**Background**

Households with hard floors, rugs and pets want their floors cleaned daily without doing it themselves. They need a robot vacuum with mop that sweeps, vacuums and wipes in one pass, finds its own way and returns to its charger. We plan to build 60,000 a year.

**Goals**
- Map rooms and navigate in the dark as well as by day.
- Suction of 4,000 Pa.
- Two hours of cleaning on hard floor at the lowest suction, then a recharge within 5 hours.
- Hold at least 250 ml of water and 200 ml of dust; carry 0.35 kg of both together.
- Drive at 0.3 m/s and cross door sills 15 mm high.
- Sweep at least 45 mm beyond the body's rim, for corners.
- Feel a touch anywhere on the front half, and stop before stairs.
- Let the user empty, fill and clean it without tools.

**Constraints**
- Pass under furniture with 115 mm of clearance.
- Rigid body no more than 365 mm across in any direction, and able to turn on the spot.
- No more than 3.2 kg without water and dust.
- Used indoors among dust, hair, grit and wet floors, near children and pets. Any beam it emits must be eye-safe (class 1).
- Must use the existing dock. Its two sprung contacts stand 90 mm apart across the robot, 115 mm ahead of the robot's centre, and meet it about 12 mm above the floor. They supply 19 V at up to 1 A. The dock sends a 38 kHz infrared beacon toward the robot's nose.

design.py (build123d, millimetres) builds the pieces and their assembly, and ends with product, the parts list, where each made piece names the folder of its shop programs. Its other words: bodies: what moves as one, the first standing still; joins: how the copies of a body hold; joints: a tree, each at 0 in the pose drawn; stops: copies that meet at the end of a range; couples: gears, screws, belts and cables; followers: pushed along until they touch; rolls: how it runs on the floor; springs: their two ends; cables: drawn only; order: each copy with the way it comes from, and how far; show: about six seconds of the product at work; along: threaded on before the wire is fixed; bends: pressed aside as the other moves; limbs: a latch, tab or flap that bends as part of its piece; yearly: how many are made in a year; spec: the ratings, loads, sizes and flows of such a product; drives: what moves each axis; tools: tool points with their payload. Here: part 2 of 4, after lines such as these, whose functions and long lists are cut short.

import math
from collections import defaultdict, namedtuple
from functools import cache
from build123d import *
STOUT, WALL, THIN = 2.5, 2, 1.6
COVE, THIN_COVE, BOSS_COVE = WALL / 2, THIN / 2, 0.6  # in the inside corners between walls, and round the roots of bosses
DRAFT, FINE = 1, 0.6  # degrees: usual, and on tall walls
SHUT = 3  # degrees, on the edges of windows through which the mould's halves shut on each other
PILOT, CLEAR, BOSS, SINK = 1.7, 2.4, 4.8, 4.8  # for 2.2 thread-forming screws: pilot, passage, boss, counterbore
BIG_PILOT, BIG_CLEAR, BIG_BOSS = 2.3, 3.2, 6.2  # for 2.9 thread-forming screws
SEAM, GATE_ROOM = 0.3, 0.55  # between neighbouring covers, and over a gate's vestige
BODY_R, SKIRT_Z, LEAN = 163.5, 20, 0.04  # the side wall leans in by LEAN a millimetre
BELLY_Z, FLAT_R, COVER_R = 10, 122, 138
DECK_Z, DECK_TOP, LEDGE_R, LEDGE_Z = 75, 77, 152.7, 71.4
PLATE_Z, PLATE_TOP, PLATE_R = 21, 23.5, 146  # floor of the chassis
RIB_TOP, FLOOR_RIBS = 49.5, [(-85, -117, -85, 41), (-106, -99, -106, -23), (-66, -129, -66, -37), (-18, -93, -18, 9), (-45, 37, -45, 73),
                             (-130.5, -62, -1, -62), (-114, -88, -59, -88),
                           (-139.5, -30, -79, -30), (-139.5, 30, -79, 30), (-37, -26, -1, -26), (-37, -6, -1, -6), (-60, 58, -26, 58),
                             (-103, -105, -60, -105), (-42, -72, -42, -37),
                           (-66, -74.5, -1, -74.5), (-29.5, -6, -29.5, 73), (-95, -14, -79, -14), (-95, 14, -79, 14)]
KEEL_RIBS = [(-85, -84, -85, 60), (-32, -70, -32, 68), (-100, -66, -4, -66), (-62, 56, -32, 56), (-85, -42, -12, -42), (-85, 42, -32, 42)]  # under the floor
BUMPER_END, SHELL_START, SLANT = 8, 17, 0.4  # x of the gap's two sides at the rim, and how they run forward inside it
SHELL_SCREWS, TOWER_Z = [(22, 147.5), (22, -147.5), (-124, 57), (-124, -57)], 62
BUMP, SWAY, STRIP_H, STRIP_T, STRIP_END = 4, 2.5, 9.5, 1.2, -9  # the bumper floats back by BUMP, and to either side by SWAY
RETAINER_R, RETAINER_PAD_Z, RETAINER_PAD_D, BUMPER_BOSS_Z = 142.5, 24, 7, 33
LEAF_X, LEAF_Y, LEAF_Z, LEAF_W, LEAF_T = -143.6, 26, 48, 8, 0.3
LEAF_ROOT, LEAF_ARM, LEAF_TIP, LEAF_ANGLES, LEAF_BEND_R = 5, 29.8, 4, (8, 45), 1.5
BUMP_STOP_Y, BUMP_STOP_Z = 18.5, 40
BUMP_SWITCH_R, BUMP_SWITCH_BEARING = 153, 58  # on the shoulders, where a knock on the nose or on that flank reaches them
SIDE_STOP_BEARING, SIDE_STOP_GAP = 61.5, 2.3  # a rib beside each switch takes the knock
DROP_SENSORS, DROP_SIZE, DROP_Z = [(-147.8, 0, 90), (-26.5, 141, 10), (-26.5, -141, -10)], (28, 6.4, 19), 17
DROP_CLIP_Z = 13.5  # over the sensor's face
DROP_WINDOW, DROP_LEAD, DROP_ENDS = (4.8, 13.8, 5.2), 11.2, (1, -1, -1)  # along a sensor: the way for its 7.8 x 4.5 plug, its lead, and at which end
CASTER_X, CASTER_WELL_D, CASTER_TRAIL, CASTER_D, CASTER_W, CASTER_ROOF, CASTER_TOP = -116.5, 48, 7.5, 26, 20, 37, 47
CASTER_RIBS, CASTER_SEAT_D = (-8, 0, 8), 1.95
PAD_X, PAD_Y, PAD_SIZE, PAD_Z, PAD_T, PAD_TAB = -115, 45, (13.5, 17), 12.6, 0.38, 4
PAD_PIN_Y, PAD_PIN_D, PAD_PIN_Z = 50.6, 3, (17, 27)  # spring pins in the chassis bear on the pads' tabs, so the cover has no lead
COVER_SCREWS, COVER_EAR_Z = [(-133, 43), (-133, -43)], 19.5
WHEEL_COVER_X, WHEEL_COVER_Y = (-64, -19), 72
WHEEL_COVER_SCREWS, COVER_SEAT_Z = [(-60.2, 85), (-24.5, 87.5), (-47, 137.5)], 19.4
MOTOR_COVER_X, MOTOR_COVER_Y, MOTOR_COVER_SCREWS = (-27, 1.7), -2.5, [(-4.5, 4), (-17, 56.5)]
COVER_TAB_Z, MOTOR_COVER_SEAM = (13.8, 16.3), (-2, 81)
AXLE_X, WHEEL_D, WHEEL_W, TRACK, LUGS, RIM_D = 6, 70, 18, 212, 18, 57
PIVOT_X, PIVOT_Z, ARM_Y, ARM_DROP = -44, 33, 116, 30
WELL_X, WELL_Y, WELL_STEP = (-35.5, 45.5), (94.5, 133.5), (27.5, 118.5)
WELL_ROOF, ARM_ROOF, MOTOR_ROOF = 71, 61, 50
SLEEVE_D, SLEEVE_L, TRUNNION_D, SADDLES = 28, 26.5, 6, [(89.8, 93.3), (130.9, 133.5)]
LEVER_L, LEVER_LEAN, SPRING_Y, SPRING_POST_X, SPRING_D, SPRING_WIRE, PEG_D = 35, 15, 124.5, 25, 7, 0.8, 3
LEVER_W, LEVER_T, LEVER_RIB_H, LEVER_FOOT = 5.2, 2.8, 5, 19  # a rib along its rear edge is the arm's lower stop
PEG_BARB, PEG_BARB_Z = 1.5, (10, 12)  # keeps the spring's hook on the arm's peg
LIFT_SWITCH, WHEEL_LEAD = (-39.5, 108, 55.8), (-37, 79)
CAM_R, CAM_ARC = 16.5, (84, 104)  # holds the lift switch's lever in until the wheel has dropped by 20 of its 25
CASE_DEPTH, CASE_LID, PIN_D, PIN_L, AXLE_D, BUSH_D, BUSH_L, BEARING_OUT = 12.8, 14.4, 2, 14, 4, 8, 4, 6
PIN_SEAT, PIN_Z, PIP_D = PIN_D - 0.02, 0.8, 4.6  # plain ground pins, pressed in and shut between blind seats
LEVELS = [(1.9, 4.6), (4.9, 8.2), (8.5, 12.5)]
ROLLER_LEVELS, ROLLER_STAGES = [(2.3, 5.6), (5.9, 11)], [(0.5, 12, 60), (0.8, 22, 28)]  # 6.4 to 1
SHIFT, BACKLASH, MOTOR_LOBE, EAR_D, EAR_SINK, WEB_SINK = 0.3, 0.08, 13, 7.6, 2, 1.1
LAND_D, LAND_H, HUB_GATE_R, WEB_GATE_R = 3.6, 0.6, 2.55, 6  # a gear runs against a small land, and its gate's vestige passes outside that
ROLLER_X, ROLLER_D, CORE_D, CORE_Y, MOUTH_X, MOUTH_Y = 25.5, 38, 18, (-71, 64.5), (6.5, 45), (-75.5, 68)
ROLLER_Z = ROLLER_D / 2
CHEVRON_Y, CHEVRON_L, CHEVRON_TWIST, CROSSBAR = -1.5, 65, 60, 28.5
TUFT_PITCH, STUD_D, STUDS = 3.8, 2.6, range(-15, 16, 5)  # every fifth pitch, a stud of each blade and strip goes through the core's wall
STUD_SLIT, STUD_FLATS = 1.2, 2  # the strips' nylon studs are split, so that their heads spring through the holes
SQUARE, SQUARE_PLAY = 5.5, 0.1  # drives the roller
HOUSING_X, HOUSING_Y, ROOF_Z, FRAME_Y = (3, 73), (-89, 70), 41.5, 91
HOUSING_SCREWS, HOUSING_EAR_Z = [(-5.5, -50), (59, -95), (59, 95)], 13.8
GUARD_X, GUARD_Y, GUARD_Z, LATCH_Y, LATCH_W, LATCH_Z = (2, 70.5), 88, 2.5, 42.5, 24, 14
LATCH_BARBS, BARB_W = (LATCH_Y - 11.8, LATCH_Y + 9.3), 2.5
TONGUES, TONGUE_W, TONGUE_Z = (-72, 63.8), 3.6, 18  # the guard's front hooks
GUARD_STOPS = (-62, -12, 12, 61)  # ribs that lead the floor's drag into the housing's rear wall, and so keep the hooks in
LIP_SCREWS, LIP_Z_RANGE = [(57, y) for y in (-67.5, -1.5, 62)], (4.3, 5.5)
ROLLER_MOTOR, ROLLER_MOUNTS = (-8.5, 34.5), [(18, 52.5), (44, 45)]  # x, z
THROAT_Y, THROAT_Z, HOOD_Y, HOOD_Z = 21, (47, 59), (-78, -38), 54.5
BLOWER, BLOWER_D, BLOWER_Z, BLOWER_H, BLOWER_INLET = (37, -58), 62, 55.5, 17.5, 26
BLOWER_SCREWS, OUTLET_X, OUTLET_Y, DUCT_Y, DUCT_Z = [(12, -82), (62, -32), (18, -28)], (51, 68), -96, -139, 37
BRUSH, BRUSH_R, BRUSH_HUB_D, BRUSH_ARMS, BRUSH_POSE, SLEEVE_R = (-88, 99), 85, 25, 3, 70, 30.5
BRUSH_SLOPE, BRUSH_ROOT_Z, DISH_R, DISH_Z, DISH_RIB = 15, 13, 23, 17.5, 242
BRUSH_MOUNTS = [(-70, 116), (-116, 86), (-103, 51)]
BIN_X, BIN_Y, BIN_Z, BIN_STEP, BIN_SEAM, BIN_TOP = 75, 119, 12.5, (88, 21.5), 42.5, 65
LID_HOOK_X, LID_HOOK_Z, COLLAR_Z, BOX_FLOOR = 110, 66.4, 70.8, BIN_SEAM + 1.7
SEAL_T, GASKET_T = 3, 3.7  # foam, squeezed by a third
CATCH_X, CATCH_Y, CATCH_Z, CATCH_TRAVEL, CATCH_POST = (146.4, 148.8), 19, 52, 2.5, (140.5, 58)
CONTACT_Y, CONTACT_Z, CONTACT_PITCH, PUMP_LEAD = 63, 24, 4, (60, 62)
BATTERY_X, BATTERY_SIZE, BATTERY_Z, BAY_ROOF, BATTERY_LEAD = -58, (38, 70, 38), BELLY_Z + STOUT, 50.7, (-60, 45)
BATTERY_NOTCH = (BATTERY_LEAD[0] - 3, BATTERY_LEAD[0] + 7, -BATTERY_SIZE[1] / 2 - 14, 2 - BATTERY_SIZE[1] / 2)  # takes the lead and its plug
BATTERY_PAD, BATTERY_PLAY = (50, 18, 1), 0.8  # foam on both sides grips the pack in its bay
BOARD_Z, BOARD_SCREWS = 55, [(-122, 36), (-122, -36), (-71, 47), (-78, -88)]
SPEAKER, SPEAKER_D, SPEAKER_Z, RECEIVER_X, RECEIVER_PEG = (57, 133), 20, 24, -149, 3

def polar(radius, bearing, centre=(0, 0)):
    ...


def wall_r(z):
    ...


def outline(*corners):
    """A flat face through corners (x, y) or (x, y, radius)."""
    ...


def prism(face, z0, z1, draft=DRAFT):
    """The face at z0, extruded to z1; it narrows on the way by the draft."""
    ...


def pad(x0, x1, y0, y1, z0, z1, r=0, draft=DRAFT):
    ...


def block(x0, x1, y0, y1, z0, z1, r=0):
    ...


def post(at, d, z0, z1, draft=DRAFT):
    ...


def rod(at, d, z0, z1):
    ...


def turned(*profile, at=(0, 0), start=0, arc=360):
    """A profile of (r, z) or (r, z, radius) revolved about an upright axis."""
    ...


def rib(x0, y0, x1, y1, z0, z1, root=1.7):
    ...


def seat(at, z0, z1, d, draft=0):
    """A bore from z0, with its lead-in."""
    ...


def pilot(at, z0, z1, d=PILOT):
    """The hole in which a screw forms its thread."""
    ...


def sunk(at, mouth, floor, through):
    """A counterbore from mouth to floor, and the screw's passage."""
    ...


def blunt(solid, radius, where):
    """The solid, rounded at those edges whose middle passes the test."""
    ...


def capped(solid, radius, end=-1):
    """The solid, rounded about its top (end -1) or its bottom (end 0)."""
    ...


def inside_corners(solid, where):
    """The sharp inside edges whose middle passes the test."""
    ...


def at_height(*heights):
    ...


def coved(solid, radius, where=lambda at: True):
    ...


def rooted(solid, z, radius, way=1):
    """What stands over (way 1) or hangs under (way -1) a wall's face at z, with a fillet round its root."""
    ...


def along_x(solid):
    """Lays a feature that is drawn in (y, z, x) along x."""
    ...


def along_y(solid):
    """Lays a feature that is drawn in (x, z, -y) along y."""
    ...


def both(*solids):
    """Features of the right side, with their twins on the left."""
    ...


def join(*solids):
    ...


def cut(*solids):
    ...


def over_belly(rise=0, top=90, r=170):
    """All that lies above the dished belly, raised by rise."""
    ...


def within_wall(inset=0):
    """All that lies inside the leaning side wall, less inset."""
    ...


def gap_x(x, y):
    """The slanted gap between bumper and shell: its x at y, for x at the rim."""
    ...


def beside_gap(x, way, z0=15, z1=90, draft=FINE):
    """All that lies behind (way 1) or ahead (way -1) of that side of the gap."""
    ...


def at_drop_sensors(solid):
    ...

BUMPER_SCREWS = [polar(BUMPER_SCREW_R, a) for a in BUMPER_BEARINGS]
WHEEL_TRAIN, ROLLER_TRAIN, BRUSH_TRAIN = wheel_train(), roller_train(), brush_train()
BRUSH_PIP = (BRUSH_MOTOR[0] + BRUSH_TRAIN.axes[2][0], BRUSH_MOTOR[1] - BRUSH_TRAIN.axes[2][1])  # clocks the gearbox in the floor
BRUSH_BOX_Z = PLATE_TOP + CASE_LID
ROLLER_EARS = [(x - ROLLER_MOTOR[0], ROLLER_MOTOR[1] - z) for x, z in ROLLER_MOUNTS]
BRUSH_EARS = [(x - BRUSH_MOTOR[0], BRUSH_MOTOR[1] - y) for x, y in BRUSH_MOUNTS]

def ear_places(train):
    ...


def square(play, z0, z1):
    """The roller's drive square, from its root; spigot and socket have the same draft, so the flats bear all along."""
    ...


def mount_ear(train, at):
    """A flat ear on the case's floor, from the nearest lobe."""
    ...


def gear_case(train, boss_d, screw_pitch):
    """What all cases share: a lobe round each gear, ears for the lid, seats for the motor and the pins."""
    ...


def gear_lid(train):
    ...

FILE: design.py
def spring_lever():
    """Its rear edge flares into the case, and lands flat on the end of the slot in the roof when the wheel has dropped."""
    half, lean, r = LEVER_W / 2, math.radians(ARM_DROP - LEVER_LEAN), PEG_D / 2 + 0.05
    knee = (ARM_ROOF + WALL - PIVOT_Z) / math.cos(lean) + half * math.tan(lean)
    flare = lambda y, inset=0: (half - inset + (knee - y) * math.tan(lean), y)
    plate = outline((-half, MOTOR_LOBE - 0.8), (2, MOTOR_LOBE + 1.2), flare(LEVER_FOOT), flare(knee), (half, LEVER_L + half, 2), (-half, LEVER_L + half))
    edge = outline(flare(LEVER_FOOT - WALL, WALL), flare(LEVER_FOOT), flare(knee), (half, LEVER_L), (half - WALL, LEVER_L), flare(knee, WALL))
    peg = pad(-r - PEG_BARB, r, LEVER_L - r, LEVER_L + r, 2, PEG_BARB_Z[1], PEG_D / 2, FINE)
    return Rot(0, 0, LEVER_LEAN) * (prism(plate, 0, LEVER_T) + prism(edge, 0, LEVER_RIB_H) + peg)


def peg_window():
    """The way under the peg's barb, through the lever; it leaves the peg's round front."""
    way = prism(outline((-6, LEVER_L - 8), (0, LEVER_L - 2), (0, LEVER_L + 5), (-6, LEVER_L + 5)), 0, PEG_BARB_Z[0], SHUT)
    return Rot(0, 0, LEVER_LEAN) * (way - post((0, LEVER_L), PEG_D, 0, PEG_BARB_Z[1], -FINE))


def make_left_arm_case():
    axle, (first, last), foot = WHEEL_TRAIN.axes[-1], CAM_ARC, SLEEVE_D / 2 - 0.6
    cam = turned((foot, 0), (CAM_R + 0.07, 0), (CAM_R - 0.04, -12), (foot, -12), start=first, arc=last - first)
    with BuildPart() as case:
        add(gear_case(WHEEL_TRAIN, 6.4, 17))
        join(post((0, 0), SLEEVE_D + 0.45, 0, -SLEEVE_L, 0.5) - capped(post((0, 0), 24.5, 0, -SLEEVE_L, -0.5), THIN_COVE),
             rooted(post(axle, BUSH_D + 3.4, 0.5, LEVELS[1][0] - 0.1), THIN, THIN_COVE),
             rooted(post(axle, BUSH_D + 3.4, 0.5, -BEARING_OUT), 0, THIN_COVE, -1),
             cam & prism(outline(polar(10, first), polar(20, first), polar(20, last), polar(10, last)), 0, -12, 0.5),
             post((0, 0), SLEEVE_D + 0.45, 0, THIN - 0.2) - rod((0, 0), 22, 0, 2))
        join(spring_lever() - peg_window())
        cut(rod(axle, AXLE_D + 1.4, -BEARING_OUT, 6), seat(axle, -BEARING_OUT, BUSH_L - BEARING_OUT, BUSH_D - 0.06),
            seat(axle, LEVELS[1][0] - 0.1, LEVELS[1][0] - 0.1 - BUSH_L, BUSH_D - 0.06))
    return case.part


def make_left_arm_lid():
    with BuildPart() as lid:
        add(gear_lid(WHEEL_TRAIN))
        join(rod((0, 0), TRUNNION_D, CASE_LID, WELL_Y[1] - 0.5 - ARM_Y))
        cut(post((0, 0), 2.8, WELL_Y[1] - ARM_Y, CASE_LID))
        groove = [(WEB_GATE_R + x, CASE_DEPTH + z) for x, z in ((-2, 0), (-1.2, 0.4), (1.2, 0.4), (2, 0))]
        cut(turned(*groove, at=WHEEL_TRAIN.axes[-1]))  # clears the axle gear's gate
    return lid.part


def make_right_arm_case():
    with BuildPart() as case:
        add(make_left_arm_case().mirror(Plane.XZ))
    return case.part


def make_right_arm_lid():
    with BuildPart() as lid:
        add(make_left_arm_lid().mirror(Plane.XZ))
    return lid.part


def make_roller_gear_case():
    out = ROLLER_TRAIN.axes[-1]
    with BuildPart() as case:
        add(gear_case(ROLLER_TRAIN, 10, 16))
        join(rod(out, 11, -WALL, 1), *[mount_ear(ROLLER_TRAIN, at) for at in ROLLER_EARS])
        cut(rod(out, 8.1, -WALL, THIN))
    return case.part


def make_roller_gear_lid():
    with BuildPart() as lid:
        add(gear_lid(ROLLER_TRAIN))
        join(rod(ROLLER_TRAIN.axes[-1], 9.4, ROLLER_LEVELS[1][1] + 0.2, CASE_LID), post(ROLLER_TRAIN.axes[1], 4.6, CASE_LID - 0.05, CASE_LID + 1))
        cut(seat(ROLLER_TRAIN.axes[-1], ROLLER_LEVELS[1][1] + 0.2, CASE_LID, 6.2))
    return lid.part


def make_brush_gear_case():
    out = BRUSH_TRAIN.axes[-1]
    with BuildPart() as case:
        add(gear_case(BRUSH_TRAIN, 6.4, 17))
        join(post(out, 7.8, 1, LEVELS[2][0] - 0.2), *[mount_ear(BRUSH_TRAIN, at) for at in BRUSH_EARS])
        cut(seat(out, LEVELS[2][0] - 0.2, THIN, 4.4))
    return case.part


def make_brush_gear_lid():
    with BuildPart() as lid:
        add(gear_lid(BRUSH_TRAIN))
        join(rod(BRUSH_TRAIN.axes[-1], 10, CASE_DEPTH, CASE_LID + 2.8))
        cut(seat(BRUSH_TRAIN.axes[-1], CASE_DEPTH, CASE_LID + 3, 6.55))
    return lid.part


# Wheels, caster and brushes

WHEEL_OUT = ARM_Y - (TRACK + WHEEL_W) / 2  # from the motor's face to the wheel's outer side
AXLE_END, AXLE_SHOULDER, AXLE_END_D = -WHEEL_OUT - WHEEL_W + 2, -BEARING_OUT - 0.2, 3.6  # the thin end's knurl passes through the bushes


def make_wheel_axle():
    top = LEVELS[2][1]
    with BuildPart() as axle:
        add(turned((0, AXLE_END), (AXLE_END_D / 2 - 0.4, AXLE_END), (AXLE_END_D / 2, AXLE_END + 0.5), (AXLE_END_D / 2, AXLE_SHOULDER - 0.3),
                   (AXLE_D / 2, AXLE_SHOULDER), (AXLE_D / 2, top - 1.3), (3, top - 1.3), (3, top - 0.1, 0.3), (0, top - 0.1)))
    return axle.part


def make_wheel_hub():
    half, r, boss = WHEEL_W / 2, RIM_D / 2, WHEEL_W / 2 + WHEEL_OUT + AXLE_SHOULDER
    with BuildPart() as hub:
        add(turned((0, 1.5 - half), (4, 1.5 - half), (4.15, -0.9, COVE), (r - 1.9, -0.9, COVE), (r - 1.7, -half), (r - 0.15, -half), (r, 0), (r - 0.15, half),
                   (r - 1.7, half), (r - 1.9, 0.9, COVE), (7.9, 0.9, THIN_COVE), (7.75, half - 0.5), (6.5, half - 0.5), (6.35, 0.9, THIN_COVE),
                   (4.1, 0.9, COVE), (4, boss), (0, boss)))  # the ring is a labyrinth against hair
        with PolarLocations(0, 6):
            join(pad(3.5, r - 1, -0.6, 0.6, 0, 2.5 - half), pad(7, r - 1, -0.6, 0.6, 0, half - 2))
        cut(seat((0, 0), boss, -half, AXLE_END_D - 0.06))
    return hub.part


def make_tyre():
    half, r, root = WHEEL_W / 2, WHEEL_D / 2, WHEEL_D / 2 - 1.6
    with BuildPart() as tyre:
        add(turned((RIM_D / 2 - 0.15, -half), (root - 0.15, -half, 0.6), (root, 0), (root - 0.15, half, 0.6), (RIM_D / 2 - 0.15, half),
                   (RIM_D / 2, 0)))
        for way, turn in ((1, 0), (-1, 180 / LUGS)):
            lug = pad(root - 0.6, r + 1, -3.1, 3.1, 0, way * half) & post((0, 0), 2 * r, 0, way * (half - 0.4), FINE)
            pockets = [prism(outline((root - 3.6, -2.6), (root - 3.6, 2.6), (root - 1.1, 0)), way * half, way * (half - 2.8), 0),
                       Rot(0, 0, 180 / LUGS) * prism(outline((root - 1.2, -2.6), (root - 1.2, 2.6), (root - 3.7, 0)), way * half,
                                                     way * (half - 2.8), 0)]
            with PolarLocations(0, LUGS, turn):
                join(lug)
                cut(*pockets)
    return tyre.part


def make_caster_fork():
    r, axle_z, half = CASTER_WELL_D / 2 - 1.5, CASTER_D / 2, CASTER_W / 2
    arch = lambda grow: along_y(prism(outline((21.3 + grow, 16), (16 + grow, 28 + grow), (30, 28 + grow), (30, 16)), -20, 20, 0))
    well = lambda grow: pad(CASTER_TRAIL - axle_z - 1 - grow, CASTER_TRAIL + axle_z + 0.8 + grow, -half - 0.5 - grow, half + 0.5 + grow, 8,
                            CASTER_D + 1.5 + grow, 3.5 + grow, FINE) - arch(grow)
    pocket = lambda grow: blunt(well(grow), THIN_COVE + grow / 2, lambda at: at.Z > 17)
    bowl = lambda inset: turned((0, 9 + inset), (9 - inset / 3, 9 + inset, 12), (r - 0.3 - inset, 19 + inset / 2, 5), (r - inset, 30 + inset),
                                (0, 30 + inset))
    with BuildPart() as fork:
        add(bowl(0))
        cut(bowl(THIN))
        cheek = lambda z0, z1: pad(CASTER_TRAIL - 3.5, CASTER_TRAIL + 3.5, half - 1, half + 3.6, z0, z1, 1)
        join(pocket(THIN) & bowl(0.5), *both(cheek(18, axle_z - 3.2) - bowl(0.5), cheek(axle_z - 3.2, 17.5) & bowl(0.5)),
             rooted(post((0, 0), 8, CASTER_ROOF - 0.2, CASTER_D + 2, -DRAFT), CASTER_D + 1.5 + THIN, THIN_COVE),
             *[pad(-18, -4, y - 0.8, y + 0.8, 22, 8) & Pos(0, 0, -0.4) * bowl(0) - bowl(0.5) for y in CASTER_RIBS])
        cut(pocket(0), seat((0, 0), CASTER_ROOF - 0.2, CASTER_D + 1, AXLE_D - 0.1),
            along_y(rod((CASTER_TRAIL, axle_z), CASTER_SEAT_D, -half - 5.5, half + 5.5)),
            pad(CASTER_TRAIL - 0.7, CASTER_TRAIL + 0.7, -half - 5, half + 5, axle_z, 8, 0, -DRAFT))  # the seats are open below, and spring on the axle
    return fork.part


def make_caster_roller():
    r, half = CASTER_D / 2, CASTER_W / 2
    with BuildPart() as roller:
        with BuildSketch(Plane.XZ) as section:
            with BuildLine():
                ThreePointArc((r - 2, -half), (r, 0), (r - 2, half))
                Polyline((r - 2, half), (r - 3.4, half), (r - 3.6, 1), (3, 1), (2.8, half), (1.17, half), (1.05, 0), (1.17, -half), (2.8, -half),
                         (3, -1), (r - 3.6, -1), (r - 3.4, -half), (r - 2, -half))
            make_face()
            fillet(section.vertices().filter_by(lambda v: 0 < abs(v.Y) < 2), COVE)
        revolve(axis=Axis.Z)
    return roller.part


def make_caster_stem():
    foot = CASTER_D + 2
    with BuildPart() as stem:
        add(turned((0, foot), (AXLE_D / 2 - 0.4, foot), (AXLE_D / 2, foot + 0.5), (AXLE_D / 2, CASTER_TOP + 0.2), (3.5, CASTER_TOP + 0.2),
                   (3.5, CASTER_TOP + 1.7, 0.4), (0, CASTER_TOP + 1.7)))
    return stem.part


BRUSH_ARM = Pos(0, 0, BRUSH_ROOT_Z) * Rot(0, 90 + BRUSH_SLOPE, 0)  # z runs out along an arm
ARM_TURNS = [Rot(0, 0, 360 * k / BRUSH_ARMS) for k in range(BRUSH_ARMS)]
TUFT_D, TUFT_ROOT = 3, 19


def make_side_brush():
    r = BRUSH_HUB_D / 2
    with BuildPart() as brush:
        add(turned((0, 5.6), (7, 5.6, 1.5), (r - 0.05, 8), (r, 10.5), (r - 0.1, 15.5), (0, 15.5)))
        for turn in ARM_TURNS:
            join(turn * BRUSH_ARM * rod((0, 0), 5.2, 6, SLEEVE_R),
                 turn * Rot(0, 0, 60) * prism(outline((r - 1, -3), (r + 3.2, 1), (r + 2.8, 3.4), (r + 1.2, 1.4), (r - 1, 1.6)), 12.5, 15.5, 0))  # arm, and hook against hair
        cut(turned((r - 1.7, 15.5), (r - 1.9, 9.2), (6.4, 7.4), (4.4, 7.4), (4.2, 15.5)))
        cut(*[turn * BRUSH_ARM * rod((0, 0), TUFT_D, TUFT_ROOT, SLEEVE_R + 1) for turn in ARM_TURNS],
            pad(-2.33, 2.33, -2.33, 2.33, 12, 16, 0.6, -0.5), post((0, 0), SINK, 8, 5, -DRAFT), seat((0, 0), 12, 7.5, 3.3))
    return brush.part


def make_bristle_tuft():  # drawn as one solid and as the floor bends it; free, it is straight and its tip lies 9 under the floor
    slope, free = math.radians(BRUSH_SLOPE), BRUSH_R + 1.5 - SLEEVE_R
    lift = (BRUSH_R + 1.5) * math.tan(slope) + (0.4 - BRUSH_ROOT_Z) / math.cos(slope)
    with BuildPart() as tuft:
        for k in range(5):
            share = k / 4
            with BuildSketch(Plane((-lift * share ** 2 * (3 - share) / 2, 0, SLEEVE_R + share * free))):
                Ellipse(TUFT_D / 2 - 0.1 - 1.05 * share, TUFT_D / 2 - 0.05 + 2.55 * share)
        loft()
        join(rod((0, 0), TUFT_D, TUFT_ROOT, SLEEVE_R))
    return tuft.part


def on_roller(y, way=1):
    return Plane((ROLLER_X, y, ROLLER_Z), x_dir=(1, 0, 0), z_dir=(0, way, 0)).location


def on_chevron(z):
    """A place on a blade or strip; its z points out from the roller's axis."""
    return Pos(0, 0, z) * Rot(0, 0, CHEVRON_TWIST * (abs(z) / CHEVRON_L - 0.5)) * Rot(0, 90, 0)


STRIP_PLACES, BLADE_PLACES = ([on_roller(CHEVRON_Y, -1) * Rot(0, 0, -120 * k - turn) for k in range(3)] for turn in (0, 60))
CORE_PLACE = on_roller(sum(CORE_Y) / 2)
STUD_PLACES = [on_chevron(k * TUFT_PITCH) for k in STUDS]
STUD_HOLES = [CORE_PLACE.inverse() * row * place for row in STRIP_PLACES + BLADE_PLACES for place in STUD_PLACES]


def studs(head, split=False):
    """They locate a row on the core and lock it there; the heads open inside the wall."""
    r, neck, under = CORE_D / 2, STUD_D / 2 - 0.03, CORE_D / 2 - 2.5
    stud = turned((0, r + 0.6), (neck, r + 0.6), (neck, under), (head / 2, under), (head / 2, under - 0.3), (neck - 0.4, under - 1.2), (0, under - 1.2))
    if split:
        stud = (stud & block(-head, head, -STUD_FLATS / 2, STUD_FLATS / 2, 0, CORE_D)) - block(-STUD_SLIT / 2, STUD_SLIT / 2, -head, head, 0, r)
    return [place * stud for place in STUD_PLACES]


def roller_tube():
    half, r = (CORE_Y[1] - CORE_Y[0]) / 2, CORE_D / 2
    return turned((r - 1.7, -half), (r, -half), (r, half), (r - 1.7, half), (r - 1.7, half - 3), (r - 2.35, 0), (r - 1.7, 3 - half))


def make_roller_core():
    with BuildPart() as core:
        add(roller_tube())
        cut(*[place * rod((0, 0), STUD_D, 5, CORE_D) for place in STUD_HOLES])
    return core.part


def chevron(section, reach=CHEVRON_L):
    """A section swept to both ends of the roller along the two helices of a chevron."""
    half = Solid.extrude_linear_with_rotation(section.rotate(Axis.Z, -CHEVRON_TWIST / 2), (0, 0, 0), (0, 0, reach), CHEVRON_TWIST * reach / CHEVRON_L)
    return [half, half.mirror(Plane.XY)]


def strip_section(width, height):
    """A fin on a foot that lies on the core."""
    r = CORE_D / 2
    with BuildSketch() as section:
        Circle(r + 1.2)
        add(outline((0, 0), polar(2 * r, -17), polar(2 * r, 17)), mode=Mode.INTERSECT)
        add(outline((r, -width / 2), (r + height, -width / 2), (r + height, width / 2), (r, width / 2)))
        Circle(r + 0.03, mode=Mode.SUBTRACT)
    return section.face()


def make_roller_blade():
    with BuildPart() as blade:
        join(*chevron(strip_section(1.2, (ROLLER_D - CORE_D) / 2 - 0.2)), *studs(STUD_D + 0.8))
        cut(*[turned((14.2, z - 2), (21, z - 2.2), (21, z + 2.2), (14.2, z + 2), start=180) for z in (-CROSSBAR, CROSSBAR)])  # passes the guard's bars
    return blade.part


def make_bristle_strip():  # drawn as the floor bends it; free, the tufts are 1 longer
    with BuildPart() as strip:
        join(*chevron(strip_section(1, 0.6)), *studs(STUD_D + 0.3, split=True))
        places = [k * TUFT_PITCH for k in range(-16, 17) if abs(abs(k * TUFT_PITCH) - CROSSBAR) > 2.8]
        join(*[on_chevron(z) * post((0, 0), 1.8, CORE_D / 2 + 0.7, ROLLER_D / 2 - 0.1, -2.5) for z in places])
    return strip.part


def roller_cap(flange):
    """A plug for the core on z = 0, under a flange that keeps hair from the bearing."""
    plug = CORE_D / 2 - 1.7 + 0.04
    return turned((0, 0), (4.6, 0), (4.6, -1), (plug - 1.5, -1), (plug - 1.5, -3), (plug - 0.3, -3), (plug, -2.6), (plug, 0), (13.5, 0),
                  (13.4, flange), (12, flange), (11.9, 1.5), (4.6, 1.5), (4.5, flange), (0, flange))


def make_drive_cap():
    with BuildPart() as cap:
        join(roller_cap(3), post((0, 0), 9.2, 0, -3))
        cut(square(SQUARE_PLAY, 3.5, -3), pad(-3.3, 3.3, -3.3, 3.3, 3, 2.4, 1.2, 45))
    return cap.part


def make_idle_cap():
    with BuildPart() as cap:
        join(roller_cap(4), post((0, 0), 7, 0, -3))
        cut(seat((0, 0), 4, -2, 2.96), turned((3.3, 4), (3.4, 1.5), (5, 1.5), (5, 4)))
    return cap.part


def make_roller_bearing():
    with BuildPart() as bearing:
        add(pad(-15, 15, -14.6, 14.6, 0, 5.6, 6.5, -FINE))
        cut(pad(-13.4, 13.4, -13, 13, THIN, 6, 4.9, -DRAFT) - post((0, 0), 9.6, 0, 6))
        fillet(inside_corners(bearing.part, at_height(THIN)), THIN_COVE)
        cut(seat((0, 0), 0, BUSH_L, 5.94), rod((0, 0), 4, 0, 4.4))
    return bearing.part


def housing_body(inset, y0, y1):
    """The tunnel round the roller and the shelf behind it."""
    (x0, x1), top = HOUSING_X, ROOF_Z - inset
    section = outline((x0 + inset - 0.1, BELLY_Z), (x0 + inset + 0.3, top, 22 - inset), (x1 - 1.2 * inset, top), (x1 - inset, BELLY_Z))
    return along_y(prism(section, -y0 + 2, -y1 - 2, 0)) & pad(-5, 80, y0, y1, BELLY_Z, 70, 0, FINE)


def throat(grow):
    """The dirt's way from the tunnel up to the bin."""
    low, high = THROAT_Z
    section = outline((24 - 1.5 * grow, 38), (44 - grow / 2, high + grow - 0.6, 8 + grow),
                      (HOUSING_X[1] + (0 if grow else 1), high + grow - (0.6 if grow else 0)),
                      *([(HOUSING_X[1], 38)] if grow else [(HOUSING_X[1] + 1, low), (45.6, low + 0.4), (45.75, 38)]))
    outside = pad(0, 80, -THROAT_Y - grow - 0.4, THROAT_Y + grow + 0.4, 37, 70)
    inside = prism(outline((0, 0.9 - THROAT_Y), (80, -0.3 - THROAT_Y), (80, THROAT_Y + 0.3), (0, THROAT_Y - 0.9)), 37, 70, FINE)
    duct = along_y(prism(section, -30, 30, 0)) & (outside if grow else inside)
    return blunt(duct, COVE + grow, lambda at: abs(at.Y) > 10 and at.Z > low - 1 and at.X < HOUSING_X[1] - 1)


def hood_room():
    """The air's way from the bin's filter to the blower."""
    return along_x(capped(pad(*HOOD_Y, ROOF_Z, HOOD_Z - WALL + 0.3, HOUSING_X[1], 23.4, 2, FINE), COVE, 0))


def tongue_window(y):
    return block(-1, HOUSING_X[0] + 3, y - 0.3, y + TONGUE_W + 0.3, TONGUE_Z - 0.05, TONGUE_Z + 3.3)

def make_roller_housing():
    (x0, x1), (y0, y1), (h0, h1) = HOUSING_X, HOUSING_Y, HOOD_Y
    hood = pad(21, x1 + 4, h0 - WALL, h1 + WALL, 38, HOOD_Z, 3) & block(0, x1, -90, 0, 0, 70)
    seal_wall = pad(x1 - 2.3, x1 + 3, y0 + 4, THROAT_Y + 7, ROOF_Z - 1, THROAT_Z[1] + 5, 0, 0.5) & block(0, x1, -90, 90, 0, 70)  # for the bin
    flanges = block(-2, x1, -FRAME_Y, MOTOR_COVER_Y - SEAM, BELLY_Z, BELLY_Z + WALL, 1), block(46, x1, y1 - 2, FRAME_Y, BELLY_Z, BELLY_Z + WALL)
    rooms = housing_body(WALL, y0 + WALL, y1 - WALL) - [pad(45.8, 48, y0 + 1, y1 - 1, ROOF_Z - 1, BELLY_Z, 0, 0.5),
                                                        pad(x0, 47, MOUTH_Y[0] - 5.3, MOUTH_Y[0] - 3.5, ROOF_Z - 1, 16, 0, 0.5)]
    with BuildPart() as housing:
        add(coved(housing_body(0, y0, y1 - 0.1) + [throat(WALL), hood, seal_wall, *flanges], COVE, lambda at: at.Z > BELLY_Z + WALL - 0.1))
        join(*[Pos(*at) * Rot(0, 0, turn) * pad(-4.4, 7, -4.4, 4.4, BELLY_Z, HOUSING_EAR_Z, 4.3) for at, turn in zip(HOUSING_SCREWS, (0, 90, -90))])
        join(*[post(at, BOSS, BLOWER_Z, 34, -FINE) for at in BLOWER_SCREWS],
             *[pad(x - 2.4, x + 2.4, y1 - 8, y1 - 0.2, z + 2.6, 36, 0, -0.5) for x, z in ROLLER_MOUNTS])
        join(along_y(rod((ROLLER_X, ROLLER_Z), 16, -y1, 1 - y1)),
             *[along_y(block(x - 2.4, x + 2.4, z - 2.5, z + 2.6, -y1, 1 - y1)) for x, z in ROLLER_MOUNTS])
        cut(*[blunt(room, COVE, lambda at: at.Z > BELLY_Z + 1 and abs(at.Z - 16) > 0.1) for room in rooms.solids()], block(0, 80, -90, 80, 0, BELLY_Z),
            capped(pad(48, x1 - 2.4, -THROAT_Y, THROAT_Y, 38, THROAT_Z[0] - WALL, 2), COVE))
        cut(throat(0), hood_room(), rod(BLOWER, BLOWER_INLET, HOOD_Z - 3, HOOD_Z),
            along_y(block(ROLLER_X - 15.2, ROLLER_X + 15.2, 0, ROLLER_Z + 14.8, 74, 84, 6.5)))
        cut(*[f for at in HOUSING_SCREWS for f in sunk(at, 9, BELLY_Z + EAR_SINK, 15)], *[pilot(at, BLOWER_Z, ROOF_Z + 0.5) for at in BLOWER_SCREWS],
            *[along_y(pilot(at, -y1, 6.5 - y1)) for at in ROLLER_MOUNTS], along_y(rod((ROLLER_X, ROLLER_Z), 11.1, -y1 - 1, 4 - y1)),
            rod(PUMP_LEAD, 8.5, 38, ROOF_Z), *[tongue_window(y) for y in TONGUES],
            *both(block(x1 - 3, x1, LATCH_Y - LATCH_W / 2 - 0.3, LATCH_Y + LATCH_W / 2 + 0.3, LATCH_Z, LATCH_Z + 4)),
            block(x1 - 3, x1, CONTACT_Y - 4, CONTACT_Y + 4, CONTACT_Z - 2.5, CONTACT_Z + 2.5))
    return housing.part


def latch_notches(grow):
    return both(pad(63 - grow, 80, LATCH_Y - LATCH_W / 2 - 1.5 - grow, LATCH_Y + LATCH_W / 2 + 1.5 + grow, 0, 11, 0))


def make_roller_guard():
    (x0, x1), (lip_low, lip_top), floor = GUARD_X, LIP_Z_RANGE, GUARD_Z + 1.8
    tray = lambda inset: along_y(prism(outline((x0 + 1.45 * inset, BELLY_Z), (x0 + 8 + 0.4 * inset, GUARD_Z + inset, 4),
                                               (x1 - 2 - 0.8 * inset, GUARD_Z + inset, 1), (x1 - inset, BELLY_Z)), -90, 90, 0)) & pad(0, 80, inset - GUARD_Y, GUARD_Y - inset, BELLY_Z, 0)
    with BuildPart() as guard:
        add(tray(0))
        cut(blunt(tray(1.8), THIN_COVE, lambda at: abs(at.Y) > 80 and at.Z < BELLY_Z - 0.1))
        join(pad(MOUTH_X[1] - 2, x1, MOUTH_Y[0] - 1.8, MOUTH_Y[1] + 1.8, floor - 1, lip_top + 1.8) & tray(0),
             pad(46.1, 47.7, MOUTH_Y[0], MOUTH_Y[1], lip_top, BELLY_Z))
        fillet(inside_corners(guard.part, lambda at: at_height(lip_top + 1.8)(at) and at.X < 50 and abs(at.Y) < 60), BOSS_COVE)
        cut(pad(MOUTH_X[0], MOUTH_X[1] - 2, *MOUTH_Y, 0, 11, 0, FINE), pad(MOUTH_X[1] - 4, 80, *MOUTH_Y, lip_top, 0, 0, -DRAFT),
            block(MOUTH_X[1] + 5.95, MOUTH_X[1] + 7.6, *MOUTH_Y, lip_top, lip_top + 0.85), *latch_notches(0))
        for y in (CHEVRON_Y - CROSSBAR, CHEVRON_Y + CROSSBAR):
            bar = outline((x0 + 3, 7.4), (x0 + 8, GUARD_Z, 3), (MOUTH_X[1] - 5, GUARD_Z), (MOUTH_X[1] - 4.4, lip_top), (MOUTH_X[1] - 1, lip_top),
                          (MOUTH_X[1] - 1, lip_top + 1.8), (MOUTH_X[1] - 6, lip_top + 1.8), (MOUTH_X[1] - 7, floor), (x0 + 8.7, floor, 2),
                          (x0 + 4, 8.8))
            join(along_y(prism(bar, -y - 1.2, -y + 1.2, 0)))
        spring = outline((61.7, lip_top), (63.3, lip_top), (63.5, 26, 2), (69.1, 26, 2), (69.3, lip_top), (70.6, lip_top), (70.4, 27.3, 3.3),
                         (62.2, 27.3, 3.3))
        barb = outline((70, lip_top), (70.75, lip_top), (70.85, LATCH_Z + 0.05), (71.7, LATCH_Z + 0.05), (71.7, LATCH_Z + 0.6), (70.4, LATCH_Z + 3.4),
                       (70, LATCH_Z + 3.4))
        tongue = outline((5.15, 7.8), (6.4, 7.8), (6.2, TONGUE_Z + 3), (5.3, TONGUE_Z + 3), (4.2, TONGUE_Z + 0.6), (4.2, TONGUE_Z), (5.05, TONGUE_Z))
        cut(*[block(4.1, 5.15, y - 0.1, y + TONGUE_W + 0.1, 0, BELLY_Z) for y in TONGUES])
        join(*[along_y(prism(tongue, -y + 1, -y - 5, 0)) & pad(0, 10, y, y + TONGUE_W, 7, TONGUE_Z + 4) for y in TONGUES])
        reach = pad(50, 80, LATCH_Y - LATCH_W / 2, LATCH_Y + LATCH_W / 2, lip_top, 30, 0, 0.5)
        join(*both(along_y(prism(spring, -20, -60, 0)) & reach, block(69.4, 73, LATCH_Y - 9, LATCH_Y + 9, lip_top, lip_top + 2.8, 1),
                   *[along_y(prism(barb, -y, -y - BARB_W, 0)) for y in LATCH_BARBS]))
        join(*[post(at, BOSS, lip_top + 1, 13.5) for at in LIP_SCREWS],
             pad(ROLLER_X - 11, ROLLER_X + 11, MOUTH_Y[0] - 7.3, MOUTH_Y[0] - 5.7, floor - 1, 20),  # holds the roller's bearing in
             *[pad(x, x + 10, MOUTH_Y[0] - 11.2, MOUTH_Y[0] - 9.7, floor - 1, 20) for x in (12, 52)],
             pad(52, 62, MOUTH_Y[1] - 1.8, MOUTH_Y[1] - 0.3, lip_top + 1, 20))
        wall = HOUSING_X[1] - WALL - 0.12
        stop = outline((63, lip_top + 1.8), (wall, lip_top + 1.8), (wall - 0.08, 12.5), (wall - 1.2, 14), (67, 14))
        join(*[rod(at, 9.2, lip_top + 1, lip_top + 2.6) for at in LIP_SCREWS],
             *[along_y(prism(stop, -y - 1, -y + 1, 0)) & pad(60, 75, y - 0.8, y + 0.8, lip_top + 1.8, 15) for y in GUARD_STOPS])
        cut(*[f for at in LIP_SCREWS for f in (pilot(at, lip_top + 1, 13.5), rod(at, 7.4, 0, lip_top + 1))])
    return guard.part


def make_lip_plate():
    lip_low, lip_top = LIP_Z_RANGE
    with BuildPart() as plate:
        add(block(MOUTH_X[1], GUARD_X[1] - 2, MOUTH_Y[0] + 0.2, MOUTH_Y[1] - 0.2, GUARD_Z, lip_low + 0.15, 1))
        join(block(53, GUARD_X[1] - 2, MOUTH_Y[0] + 0.2, MOUTH_Y[1] - 0.2, lip_low, lip_top),
             *[rod(at, 7.2, lip_low, lip_top + 1) for at in LIP_SCREWS])
        cut(*latch_notches(0.5), *[f for at in LIP_SCREWS for f in sunk(at, 0, GUARD_Z + 2.3, 9)])
    return plate.part


def lip_section():
    """In (x, z); the plate squeezes its flange."""
    (low, top), x = LIP_Z_RANGE, MOUTH_X[1]
    return [(x + 7.5, low), (x + 7.5, top + 0.8), (x + 6, top + 0.8), (x + 6, top), (x - 3.2, top), (x - 3.8, 0.3), (x - 2.8, 0.3), (x - 2.1, low)]


def make_lip():
    with BuildPart() as lip:
        with BuildSketch(Plane.XZ.offset(-MOUTH_Y[0] - 0.3)):
            add(outline(*lip_section()))
        extrude(amount=MOUTH_Y[0] - MOUTH_Y[1] + 0.6)
    return lip.part


def make_exhaust_duct():
    (x0, x1), z0, z1 = OUTLET_X, BLOWER_Z + WALL, BLOWER_Z + BLOWER_H - 2

    def ring(y, low, grow):
        corners = (x0 - grow, low - grow), (x1 + grow, low - grow), (x1 + grow, z1 + grow), (x0 - grow, z1 + grow)
        return Plane.XZ.offset(-y) * outline(*[(x, z, 1 + max(grow, 0)) for x, z in corners]).outer_wire()

    with BuildPart() as duct:
        add(Solid.make_loft([ring(OUTLET_Y + 3, z0, 1.3), ring(OUTLET_Y - 1, z0, 1.4), ring(DUCT_Y, DUCT_Z, 2.1)], True))
        cut(Solid.make_loft([ring(OUTLET_Y + 3, z0, -0.03), ring(OUTLET_Y, z0, -0.03), ring(DUCT_Y, DUCT_Z, 0.7)], True))
    return duct.part


def make_inlet_ring():
    with BuildPart() as ring:
        with BuildSketch():
            Circle(BLOWER_INLET / 2 + 5.5)
            Circle(BLOWER_INLET / 2 + 0.5, mode=Mode.SUBTRACT)
        extrude(amount=1.5)
    return ring.part


GASKET_BOX = (HOOD_Y[0] - 5, THROAT_Y + 5, ROOF_Z - 4, THROAT_Z[1] + 4.5)
GASKET_PORTS = [(*HOOD_Y, ROOF_Z + 1, HOOD_Z - 1), (-THROAT_Y, THROAT_Y, *THROAT_Z)]


def make_bin_gasket():
    with BuildPart() as gasket:
        add(block(*GASKET_BOX, 0, GASKET_T, 3))
        cut(*[block(*port, 0, GASKET_T, 2) for port in GASKET_PORTS])
    return gasket.part


# The chassis and what it carries

SPRING_FROM = polar(LEVER_L, 90 + LEVER_LEAN, (PIVOT_X, PIVOT_Z))  # x, z of the arm's peg
SWITCH_T = 5.8
SWITCH_SHELVES = [Pos(*polar(BUMP_SWITCH_R, 180 + way * BUMP_SWITCH_BEARING), PLATE_TOP) * Rot(0, 0, 90 + way * BUMP_SWITCH_BEARING)
                  for way in (1, -1)]
BUMP_SWITCHES = [SWITCH_SHELVES[0], SWITCH_SHELVES[1] * Pos(0, 0, SWITCH_T) * Rot(0, 180, 0)]  # the right one is turned over, so both levers point ahead
SWITCH_HOLES = (-3.25, 3.25)
DROP_TOP = DROP_Z + DROP_SIZE[2]


def wheel_rooms(grow=0):
    """The rooms of the right wheel, its arm and its motor, which are open below; grown, their outside from the floor up."""
    (x0, x1), (y0, y1), (step_x, step_y) = WELL_X, WELL_Y, WELL_STEP
    rooms = [(x0, x1, y0, step_y, WELL_ROOF), (PIVOT_X - 15, step_x, ARM_Y - 1.5, y1, ARM_ROOF),
             (PIVOT_X - 15, PIVOT_X + 15, 88.5, ARM_Y + 2, MOTOR_ROOF), (PIVOT_X - 13.3, PIVOT_X + 13.3, 74, 92, MOTOR_ROOF - 2.5)]
    solids = [pad(a - grow, b + grow, c - grow, d + grow, PLATE_TOP if grow else 9, top + min(grow, WALL), 1.5 + grow, 0.55)
              for a, b, c, d, top in rooms]
    return [coved(solids[0] + solids[1:3], COVE), solids[3]] if grow else [capped(solid, THIN_COVE) for solid in solids]


def battery_bay(grow=0):
    return pad(BATTERY_X - BATTERY_SIZE[0] / 2 - BATTERY_PLAY - grow, BATTERY_X + BATTERY_SIZE[0] / 2 + BATTERY_PLAY + grow, -BATTERY_SIZE[1] / 2 - 0.6 - grow,
               BATTERY_SIZE[1] / 2 + 0.6 + grow, PLATE_Z + grow / 2, BAY_ROOF + min(grow, WALL), 1.2 + grow, FINE)


def drop_pockets(grow=0):
    long, wide, _ = DROP_SIZE
    section = lambda more, z0, z1, draft: pad(-long / 2 - more, long / 2 + more, -wide / 2 - more, wide / 2 + more, z0, z1, 1.5 + more, draft)
    if grow:
        return at_drop_sensors(section(grow, PLATE_Z, DROP_TOP + THIN, FINE) + section(grow, PLATE_Z, DROP_Z, DRAFT))
    return at_drop_sensors(section(0, DROP_TOP - 3, DROP_TOP, 0) + section(0.08, DROP_TOP - 3, 10, -FINE))


def side_pod():
    """The dished belly beside the right wheel, and the shelf behind it on which the bin slides."""
    (x0, x1), (y0, y1), (step_x, step_y), rear, start = WELL_X, WELL_Y, WELL_STEP, HOUSING_X[1], SHELL_START + 2.4
    plan = outline((WHEEL_COVER_X[1], FRAME_Y + 0.2), (rear, FRAME_Y + 0.2), (rear, 110), (66, 137), (66, 170), (gap_x(start, 170), 170),
                   (gap_x(start, y1 + 3.2), y1 + 3.2), (x0, y1 + 3.2), (x0, 125), (WHEEL_COVER_X[1], 125))
    room = outline((x1 + STOUT, FRAME_Y + 2.2), (rear - STOUT, FRAME_Y + 2.2), (rear - STOUT, 110), (63.6, 137), (63.6, 170),
                   (gap_x(start + WALL, 170), 170), (gap_x(start + WALL, y1 + STOUT), y1 + STOUT), (step_x + STOUT, y1 + STOUT),
                   (step_x + STOUT, step_y + STOUT), (x1 + STOUT, step_y + STOUT))
    pod = (prism(plan, PLATE_TOP, 8) & over_belly(0, 30, BODY_R - WALL - 0.3)) - (prism(room, PLATE_TOP, 8) & over_belly(STOUT, 30, BODY_R - 4))
    shelf = prism(outline((rear - 1.2, BIN_Y - 9), (rear + 4, BIN_Y - 4), (125, BIN_Y - 4), (125, 170), (65, 170), (65, 137)), BIN_STEP[1] - 2.2,
                  BIN_STEP[1] - 0.1, 0) & rod((0, 0), 2 * (BODY_R - WALL - 0.5), 10, 30)
    corner = lambda y: outline((rear - STOUT, y), (rear, y), (rear, BIN_Y + 0.3, COVE), (125, BIN_Y + 0.3), (125, BIN_Y + 2.7),
                               (rear - STOUT, BIN_Y + 2.7, COVE + WALL))
    bay = prism(corner(FRAME_Y + 0.2), PLATE_TOP, DECK_Z - 0.1, 0.5) + prism(corner(108), PLATE_Z, PLATE_TOP, 0)
    return [pod, shelf, bay & within_wall(WALL + 0.3)]


def chassis_windows():
    """The ways for the spring levers, the battery's lead and the drop sensors' plugs, and the ledges for these sensors' clips.."""
    (near, far, wide), end = DROP_WINDOW, DROP_SIZE[0] / 2
    clip = pad(end - 0.4, end + 2.4, -1.8, 1.8, DROP_Z + DROP_CLIP_Z - 0.1, DROP_TOP + 3, 0, -SHUT)
    return [*both(pad(PIVOT_X - 14, LEVER_STOP + 3, ARM_Y - 0.6, SPRING_Y + 4.5, ARM_ROOF + WALL, 80, 0, -SHUT)),
            pad(*BATTERY_NOTCH, PLATE_Z, BAY_ROOF + 3, 0, -SHUT), *at_drop_sensors(clip), *at_drop_sensors(clip.mirror(Plane.YZ)),
            *[Pos(x, y) * Rot(0, 0, turn) * block(way * near, way * far, -wide / 2, wide / 2, DROP_TOP, DROP_TOP + 2)
              for (x, y, turn), way in zip(DROP_SENSORS, DROP_ENDS)]]


def make_chassis():
    roller_side, (switch_x, switch_y, switch_z) = FRAME_Y + 0.2, LIFT_SWITCH
    plan = outline((-170, -170), (gap_x(SHELL_START - 0.6, 170), -170), (gap_x(SHELL_START - 0.6, 133), -133), (0, -roller_side),
                   (-0.5, -roller_side), (-0.5, 9), (-25, 9), (-25, 85.2), (-21.5, 85.2), (-21.5, roller_side), (0, roller_side),
                   (gap_x(SHELL_START - 0.6, 133), 133), (gap_x(SHELL_START - 0.6, 170), 170), (-170, 170))
    with BuildPart() as chassis:
        with BuildSketch(Plane.XY.offset(PLATE_Z)) as floor:
            Circle(PLATE_R)
            with Locations(BRUSH):
                Circle(21)
            with Locations(BRUSH_MOUNTS[1]):
                Circle(3.6)
            add(plan, mode=Mode.INTERSECT)
        extrude(amount=STOUT)
        # guides and stops of the bumper, shelves of its switches, and the pods beside the wheels
        x, y = BUMPER_SCREWS[-1][0], abs(BUMPER_SCREWS[-1][1])
        r, ramp = RETAINER_PAD_D / 2 + 0.05, RETAINER_PAD_D / 2 * math.sqrt(2) + 0.07  # a ramp of 45 degrees on each side centres the bumper
        slot = outline((x - r, 170), (x - r, y + r - ramp), (x + SWAY + r - ramp, y - SWAY - r), (x + BUMP + 4, y - SWAY - r), (x + BUMP + 4, 170))
        join(*both(block(x - 7, x + BUMP + 7, 140, y + 2.4, PLATE_Z, PLATE_TOP, 1) - prism(slot, 0, 30, 0),
                   Rot(0, 0, 180 - SIDE_STOP_BEARING) * pad(PLATE_R - 2, wall_r(PLATE_Z) - WALL - SIDE_STOP_GAP, -1.2, 1.2, PLATE_Z, 31, 0, 0.5)),
             *both(pad(-170, -143.5, BUMP_STOP_Y - 1.2, BUMP_STOP_Y + 1.2, PLATE_Z, BUMP_STOP_Z, 0, 0.5) & Pos(BUMP, 0) * within_wall(WALL + 0.02)),
             *[place * block(-9, 9, -10, 4, -STOUT, 0, 1) for place in SWITCH_SHELVES], *both(*side_pod()))
        join(pad(-156.8, -152, -7, 7, PLATE_Z, PLATE_TOP))  # takes the gate
        # the wall behind the bumper, and the ribs
        wall = turned((PLATE_R - 3, PLATE_TOP, COVE), (PLATE_R - 5, PLATE_TOP), (PLATE_R - 5, PLATE_TOP - 1), (PLATE_R - 1, PLATE_TOP - 1),
                      (PLATE_R, PLATE_TOP), (PLATE_R - 0.5, LEDGE_Z), (PLATE_R - 2.5, LEDGE_Z)) & beside_gap(SHELL_START - 1.5, -1)
        join(wall - [*[prism(outline((0, 0), polar(200, a), polar(200, b)), PLATE_Z, 80, -FINE) for a, b in ((93.5, 149), (234, 266.5))],
                     pad(-150, -140, -14, 14, DROP_TOP, 80, 0, -FINE)])
        join(*[rib(*line, PLATE_Z + 1, RIB_TOP) for line in FLOOR_RIBS], *[rib(*line, PLATE_Z + 1, BELLY_Z + STOUT, 1.5) for line in KEEL_RIBS])
        # housings of the wheels, the battery, the drop sensors and the caster
        housings = [*both(*wheel_rooms(STOUT)), battery_bay(STOUT), post((CASTER_X, 0), CASTER_WELL_D + 4, PLATE_Z + 1, CASTER_ROOF + WALL)]
        over_floor = prism(floor.sketch_local.face(), PLATE_TOP, PLATE_TOP + 2, 0)
        join(*housings, *[root for housing in housings for root in (rooted(housing, PLATE_TOP, COVE) & over_floor).solids()])
        join(*drop_pockets(THIN), pad(-144, -140.6, -11, 11, PLATE_Z + 1, DROP_TOP + 1),
             *both(pad(-32, -17, WELL_Y[1] + 1, 138.4, PLATE_Z + 1, DROP_TOP + 1)),
             rooted(post((CASTER_X, 0), 8, CASTER_ROOF, CASTER_TOP), CASTER_ROOF + WALL, COVE))
        # screw towers and bosses
        join(*[post(at, 11.4, 16 if at[0] > 0 else PLATE_Z + 1, TOWER_Z, FINE) & over_belly(0.5) for at in SHELL_SCREWS],
             *[post(at, BIG_BOSS + 0.4, BOARD_Z, PLATE_Z + 1, -DRAFT) for at in BOARD_SCREWS],
             *[post(at, BOSS, BRUSH_BOX_Z - THIN, PLATE_Z + 1, -FINE) for at in BRUSH_MOUNTS],
             *[post(at, BOSS + 0.2, PLATE_Z + 1, 30) for at in COVER_SCREWS],
             *both(*[post(at, BOSS + 0.2, PLATE_Z, 30) for at in WHEEL_COVER_SCREWS]),
             post(HOUSING_SCREWS[0], BOSS + 0.2, PLATE_Z + 1, HOUSING_EAR_Z), post(MOTOR_COVER_SCREWS[0], BOSS + 0.2, PLATE_Z + 1, COVER_TAB_Z[1]),
             *[post(at, 12.4, BELLY_Z + 1, HOUSING_EAR_Z + 1.8) - block(0, 80, -roller_side - 1, roller_side + 1, 0, 30)
               for at in HOUSING_SCREWS[1:]],
             *[post(at, BOSS + 0.2, HOUSING_EAR_Z, PLATE_TOP) for at in HOUSING_SCREWS[1:]])
        # pegs and seats of the receiver, the switches, the speaker and the springs
        join(*both(rod((RECEIVER_X, RECEIVER_PEG), 1.9, DROP_TOP + 1, DROP_TOP + THIN + 4)),
             *[place * rod((x, 0), 1.9, -1, 4.5) for place in SWITCH_SHELVES for x in SWITCH_HOLES],
             turned((SPEAKER_D / 2 - 1.6, 13), (SPEAKER_D / 2 + 0.2, 13), (SPEAKER_D / 2, SPEAKER_Z), (SPEAKER_D / 2 - 1.4, SPEAKER_Z), at=SPEAKER)
             & over_belly(0.5),
             *both(pad(LEAF_X - 1.2, LEAF_X + 6.6, LEAF_Y - 2.2, LEAF_Y + 2.2, LEAF_Z + LEAF_W / 2, PLATE_Z + 1, 0, -0.5),
                   pad(switch_x - 8, WELL_X[0], switch_y - 4.5, switch_y + 4.5, MOTOR_ROOF + 1, switch_z + 1),
                   post((PAD_X, PAD_PIN_Y), PAD_PIN_D + 3, PLATE_Z + 1, PAD_PIN_Z[0] + 1),
                   post((SPRING_POST_X, SPRING_Y), PEG_D + 0.05, ARM_ROOF + 1, SPRING_FROM[1] + 5),
                   rib(SPRING_POST_X + 1, SPRING_Y, SPRING_POST_X + 3.6, SPRING_Y, ARM_ROOF + 1, SPRING_FROM[1] - 0.5)))
        duct_x = sum(OUTLET_X) / 2  # a rib carries the exhaust duct's mouth and keeps it on the blower
        join(pad(duct_x - 0.8, duct_x + 0.8, DUCT_Y - 3.5, DUCT_Y + 2, DUCT_Z - 2.3, 14, 0, -0.5) & over_belly(0.5),
             pad(duct_x - 0.8, duct_x + 0.8, DUCT_Y - 3.5, DUCT_Y - 0.3, DUCT_Z - 2.3, DUCT_Z - 0.6, 0, 0.5))
        # the housings, hollowed from below
        cut(*both(*wheel_rooms()), capped(battery_bay(), THIN_COVE), *drop_pockets(), capped(post((CASTER_X, 0), CASTER_WELL_D, PLATE_Z, CASTER_ROOF), COVE),
            rod((CASTER_X, 0), AXLE_D + 0.2, CASTER_ROOF, CASTER_TOP), rod(BRUSH, 10.3, PLATE_Z, PLATE_TOP))
        for (y0, y1), half, d, roof in zip(SADDLES, (15.5, 6), (SLEEVE_D, TRUNNION_D), (MOTOR_ROOF, ARM_ROOF)):  # the upper halves of the pivot's bearings
            mouth = pad(PIVOT_X - d / 2 - 0.15, PIVOT_X + d / 2 + 0.15, 80, 140, PIVOT_Z, 20, 0, -DRAFT)
            join(*both(pad(PIVOT_X - half, PIVOT_X + half, y0, y1 + 0.3, PIVOT_Z - 1, roof + 1, 0, -0.5)
                       - along_y(rod((PIVOT_X, PIVOT_Z), d + 0.3, -80, -140)) - mouth))
        ear_x, ear_z = ear_places(WHEEL_TRAIN)[-1]
        join(*both(pad(PIVOT_X + ear_x - 2, PIVOT_X + ear_x + 2, ARM_Y + 9, WELL_Y[1], ARM_ROOF + 1, PIVOT_Z + ear_z + EAR_D / 2)))  # the arm's upper stop
        join(*both(pad(WELL_X[0] - 1, switch_x + 8.4, switch_y - 5, switch_y + 5, WELL_ROOF + 1, MOTOR_ROOF)))  # closes the lift switch's pocket
        # slots for the spring levers, pockets for the switches, passages for the leads
        cut(*both(block(PIVOT_X - 14, LEVER_STOP, ARM_Y - 0.6, SPRING_Y + 4.5, ARM_ROOF - 1, ARM_ROOF + 3),
                  pad(switch_x - 6.45, switch_x + 6.45, switch_y - 2.95, switch_y + 2.95, switch_z - 5, 80, 0, -FINE),
                  block(switch_x - 6.45, switch_x + 6.45, switch_y - 2.4, switch_y + 2.4, MOTOR_ROOF - 1, switch_z),
                  block(WHEEL_LEAD[0] - 5, WHEEL_LEAD[0] + 4.5, WHEEL_LEAD[1] - 3.5, WHEEL_LEAD[1] + 3.5, MOTOR_ROOF - 4, MOTOR_ROOF + 3, 1.5),
                  seat((PAD_X, PAD_PIN_Y), PLATE_TOP, PAD_PIN_Z[0], PAD_PIN_D - 0.04), block(-160, LEAF_X, LEAF_Y - 4.5, LEAF_Y + 9, LEAF_Z - LEAF_W / 2, 80),
                  along_x(pilot((LEAF_Y, LEAF_Z), LEAF_X, LEAF_X + 7))),
            rod(BRUSH_PIP, PIP_D + 0.4, PLATE_Z, PLATE_TOP), pad(*BATTERY_NOTCH, PLATE_Z, BELLY_Z, 0, -DRAFT))
        cut(*chassis_windows())
        # screw holes
        cut(*[f for at in SHELL_SCREWS for f in (post(at, 7.2, TOWER_Z - WALL, 9, -FINE), rod(at, BIG_CLEAR, TOWER_Z - WALL, TOWER_Z))],
            *[f for at in BOARD_SCREWS for f in (pilot(at, BOARD_Z, BOARD_Z - 10, BIG_PILOT), post(at, 3.4, BOARD_Z - 11.5, PLATE_Z, -DRAFT))],
            *[pilot(at, BRUSH_BOX_Z - THIN, PLATE_TOP) for at in BRUSH_MOUNTS], *[pilot(at, PLATE_Z, 30) for at in COVER_SCREWS],
            *both(*[pilot(at, PLATE_Z, 30) for at in WHEEL_COVER_SCREWS]),
            *[pilot(at, HOUSING_EAR_Z, PLATE_TOP) for at in HOUSING_SCREWS], pilot(MOTOR_COVER_SCREWS[0], COVER_TAB_Z[1], PLATE_TOP),
            *both(pad(HOUSING_SCREWS[2][0] - 4.6, HOUSING_SCREWS[2][0] + 4.6, 80, HOUSING_SCREWS[2][1] + 4.4 + GATE_ROOM, 9, HOUSING_EAR_Z, 4.5)))
    return chassis.part


def lever_stop():
    """The end of the slot in the roof, which the spring's lever meets when the wheel has dropped."""
    lean = math.radians(ARM_DROP - LEVER_LEAN)
    return PIVOT_X + (LEVER_W / 2 + (ARM_ROOF + WALL - PIVOT_Z) * math.sin(lean)) / math.cos(lean)


LEVER_STOP = lever_stop()
SPRING_ENDS = (SPRING_FROM[0] - (PEG_D + SPRING_WIRE) / 2, SPRING_POST_X + (PEG_D + SPRING_WIRE) / 2)  # x: the hooks lie round the far sides of peg and post
SPRING_LENGTH = SPRING_ENDS[1] - SPRING_ENDS[0]


def make_wheel_spring():
    with BuildPart() as spring:
        with BuildSketch():
            Circle(SPRING_D / 2)
            Circle(SPRING_D / 2 - SPRING_WIRE, mode=Mode.SUBTRACT)
        extrude(amount=SPRING_LENGTH)
    return spring.part


def make_catch_spring():
    with BuildPart() as spring:
        with BuildSketch():
            Circle(3.3)
            Circle(2.8, mode=Mode.SUBTRACT)
        extrude(amount=CATCH_POST[1] - BOX_FLOOR)
    return spring.part


def bent_strip(start, runs, thickness, radius):
    """The section of a strip from start along +x: runs are (length, bend after it in degrees, to the left if positive)."""
    heading, at, sides = 0, start, ([], [])
    for length, bend in runs:
        end = polar(length, heading, at)
        for side, edges in zip((0, thickness), sides):
            edges.append(Edge.make_line(polar(side, heading + 90, at), polar(side, heading + 90, end)))
            if bend:
                reach = radius + thickness if bend > 0 else -radius
                centre = polar(reach, heading + 90, end)
                edges.append(Edge.make_three_point_arc(*[polar(reach - side, heading - 90 + bend * k / 2, centre) for k in range(3)]))
        at, heading = (polar(reach, heading - 90 + bend, centre) if bend else end), heading + bend
    ends = [Edge.make_line(start, polar(thickness, 90, start)), Edge.make_line(at, polar(thickness, heading + 90, at))]
    return Face(Wire([*sides[0], *sides[1], *ends]))


def make_bumper_leaf():
    with BuildPart() as leaf:
        with BuildSketch(Plane.XZ):
            add(bent_strip((-LEAF_ROOT + 1, 0), [(2 * LEAF_ROOT - 1, LEAF_ANGLES[0]), (LEAF_ARM, -LEAF_ANGLES[1]), (LEAF_TIP, 0)],
                           LEAF_T, LEAF_BEND_R))
        extrude(amount=LEAF_W / 2, both=True)
        Cylinder(CLEAR / 2, 2, mode=Mode.SUBTRACT)
    return leaf.part


PAD_BEND_R, PAD_LEG, PAD_FOLD = 0.4, THIN - 0.4 * 2, 4.5


def charging_pad(folded):
    """A plate under z = 0 whose two tabs pass up through the cover; folded, they lie on its inside."""
    half = PAD_SIZE[1] / 2
    runs = [(PAD_LEG, 90), (PAD_FOLD, 0)] if folded else [(PAD_LEG + math.pi / 2 * (PAD_BEND_R + PAD_T / 2) + PAD_FOLD, 0)]
    with BuildPart() as contact:
        add(block(1 - half, half - 1, -PAD_SIZE[0] / 2, PAD_SIZE[0] / 2, -PAD_T, 0, 1))
        with BuildSketch(Plane.XZ):
            add(bent_strip((0, -PAD_T), [(half - 0.4, 90), *runs], PAD_T, PAD_BEND_R))
            mirror(about=Plane.YZ)
        extrude(amount=PAD_TAB / 2, both=True)
    return contact.part


def make_charging_pad():
    return charging_pad(True)
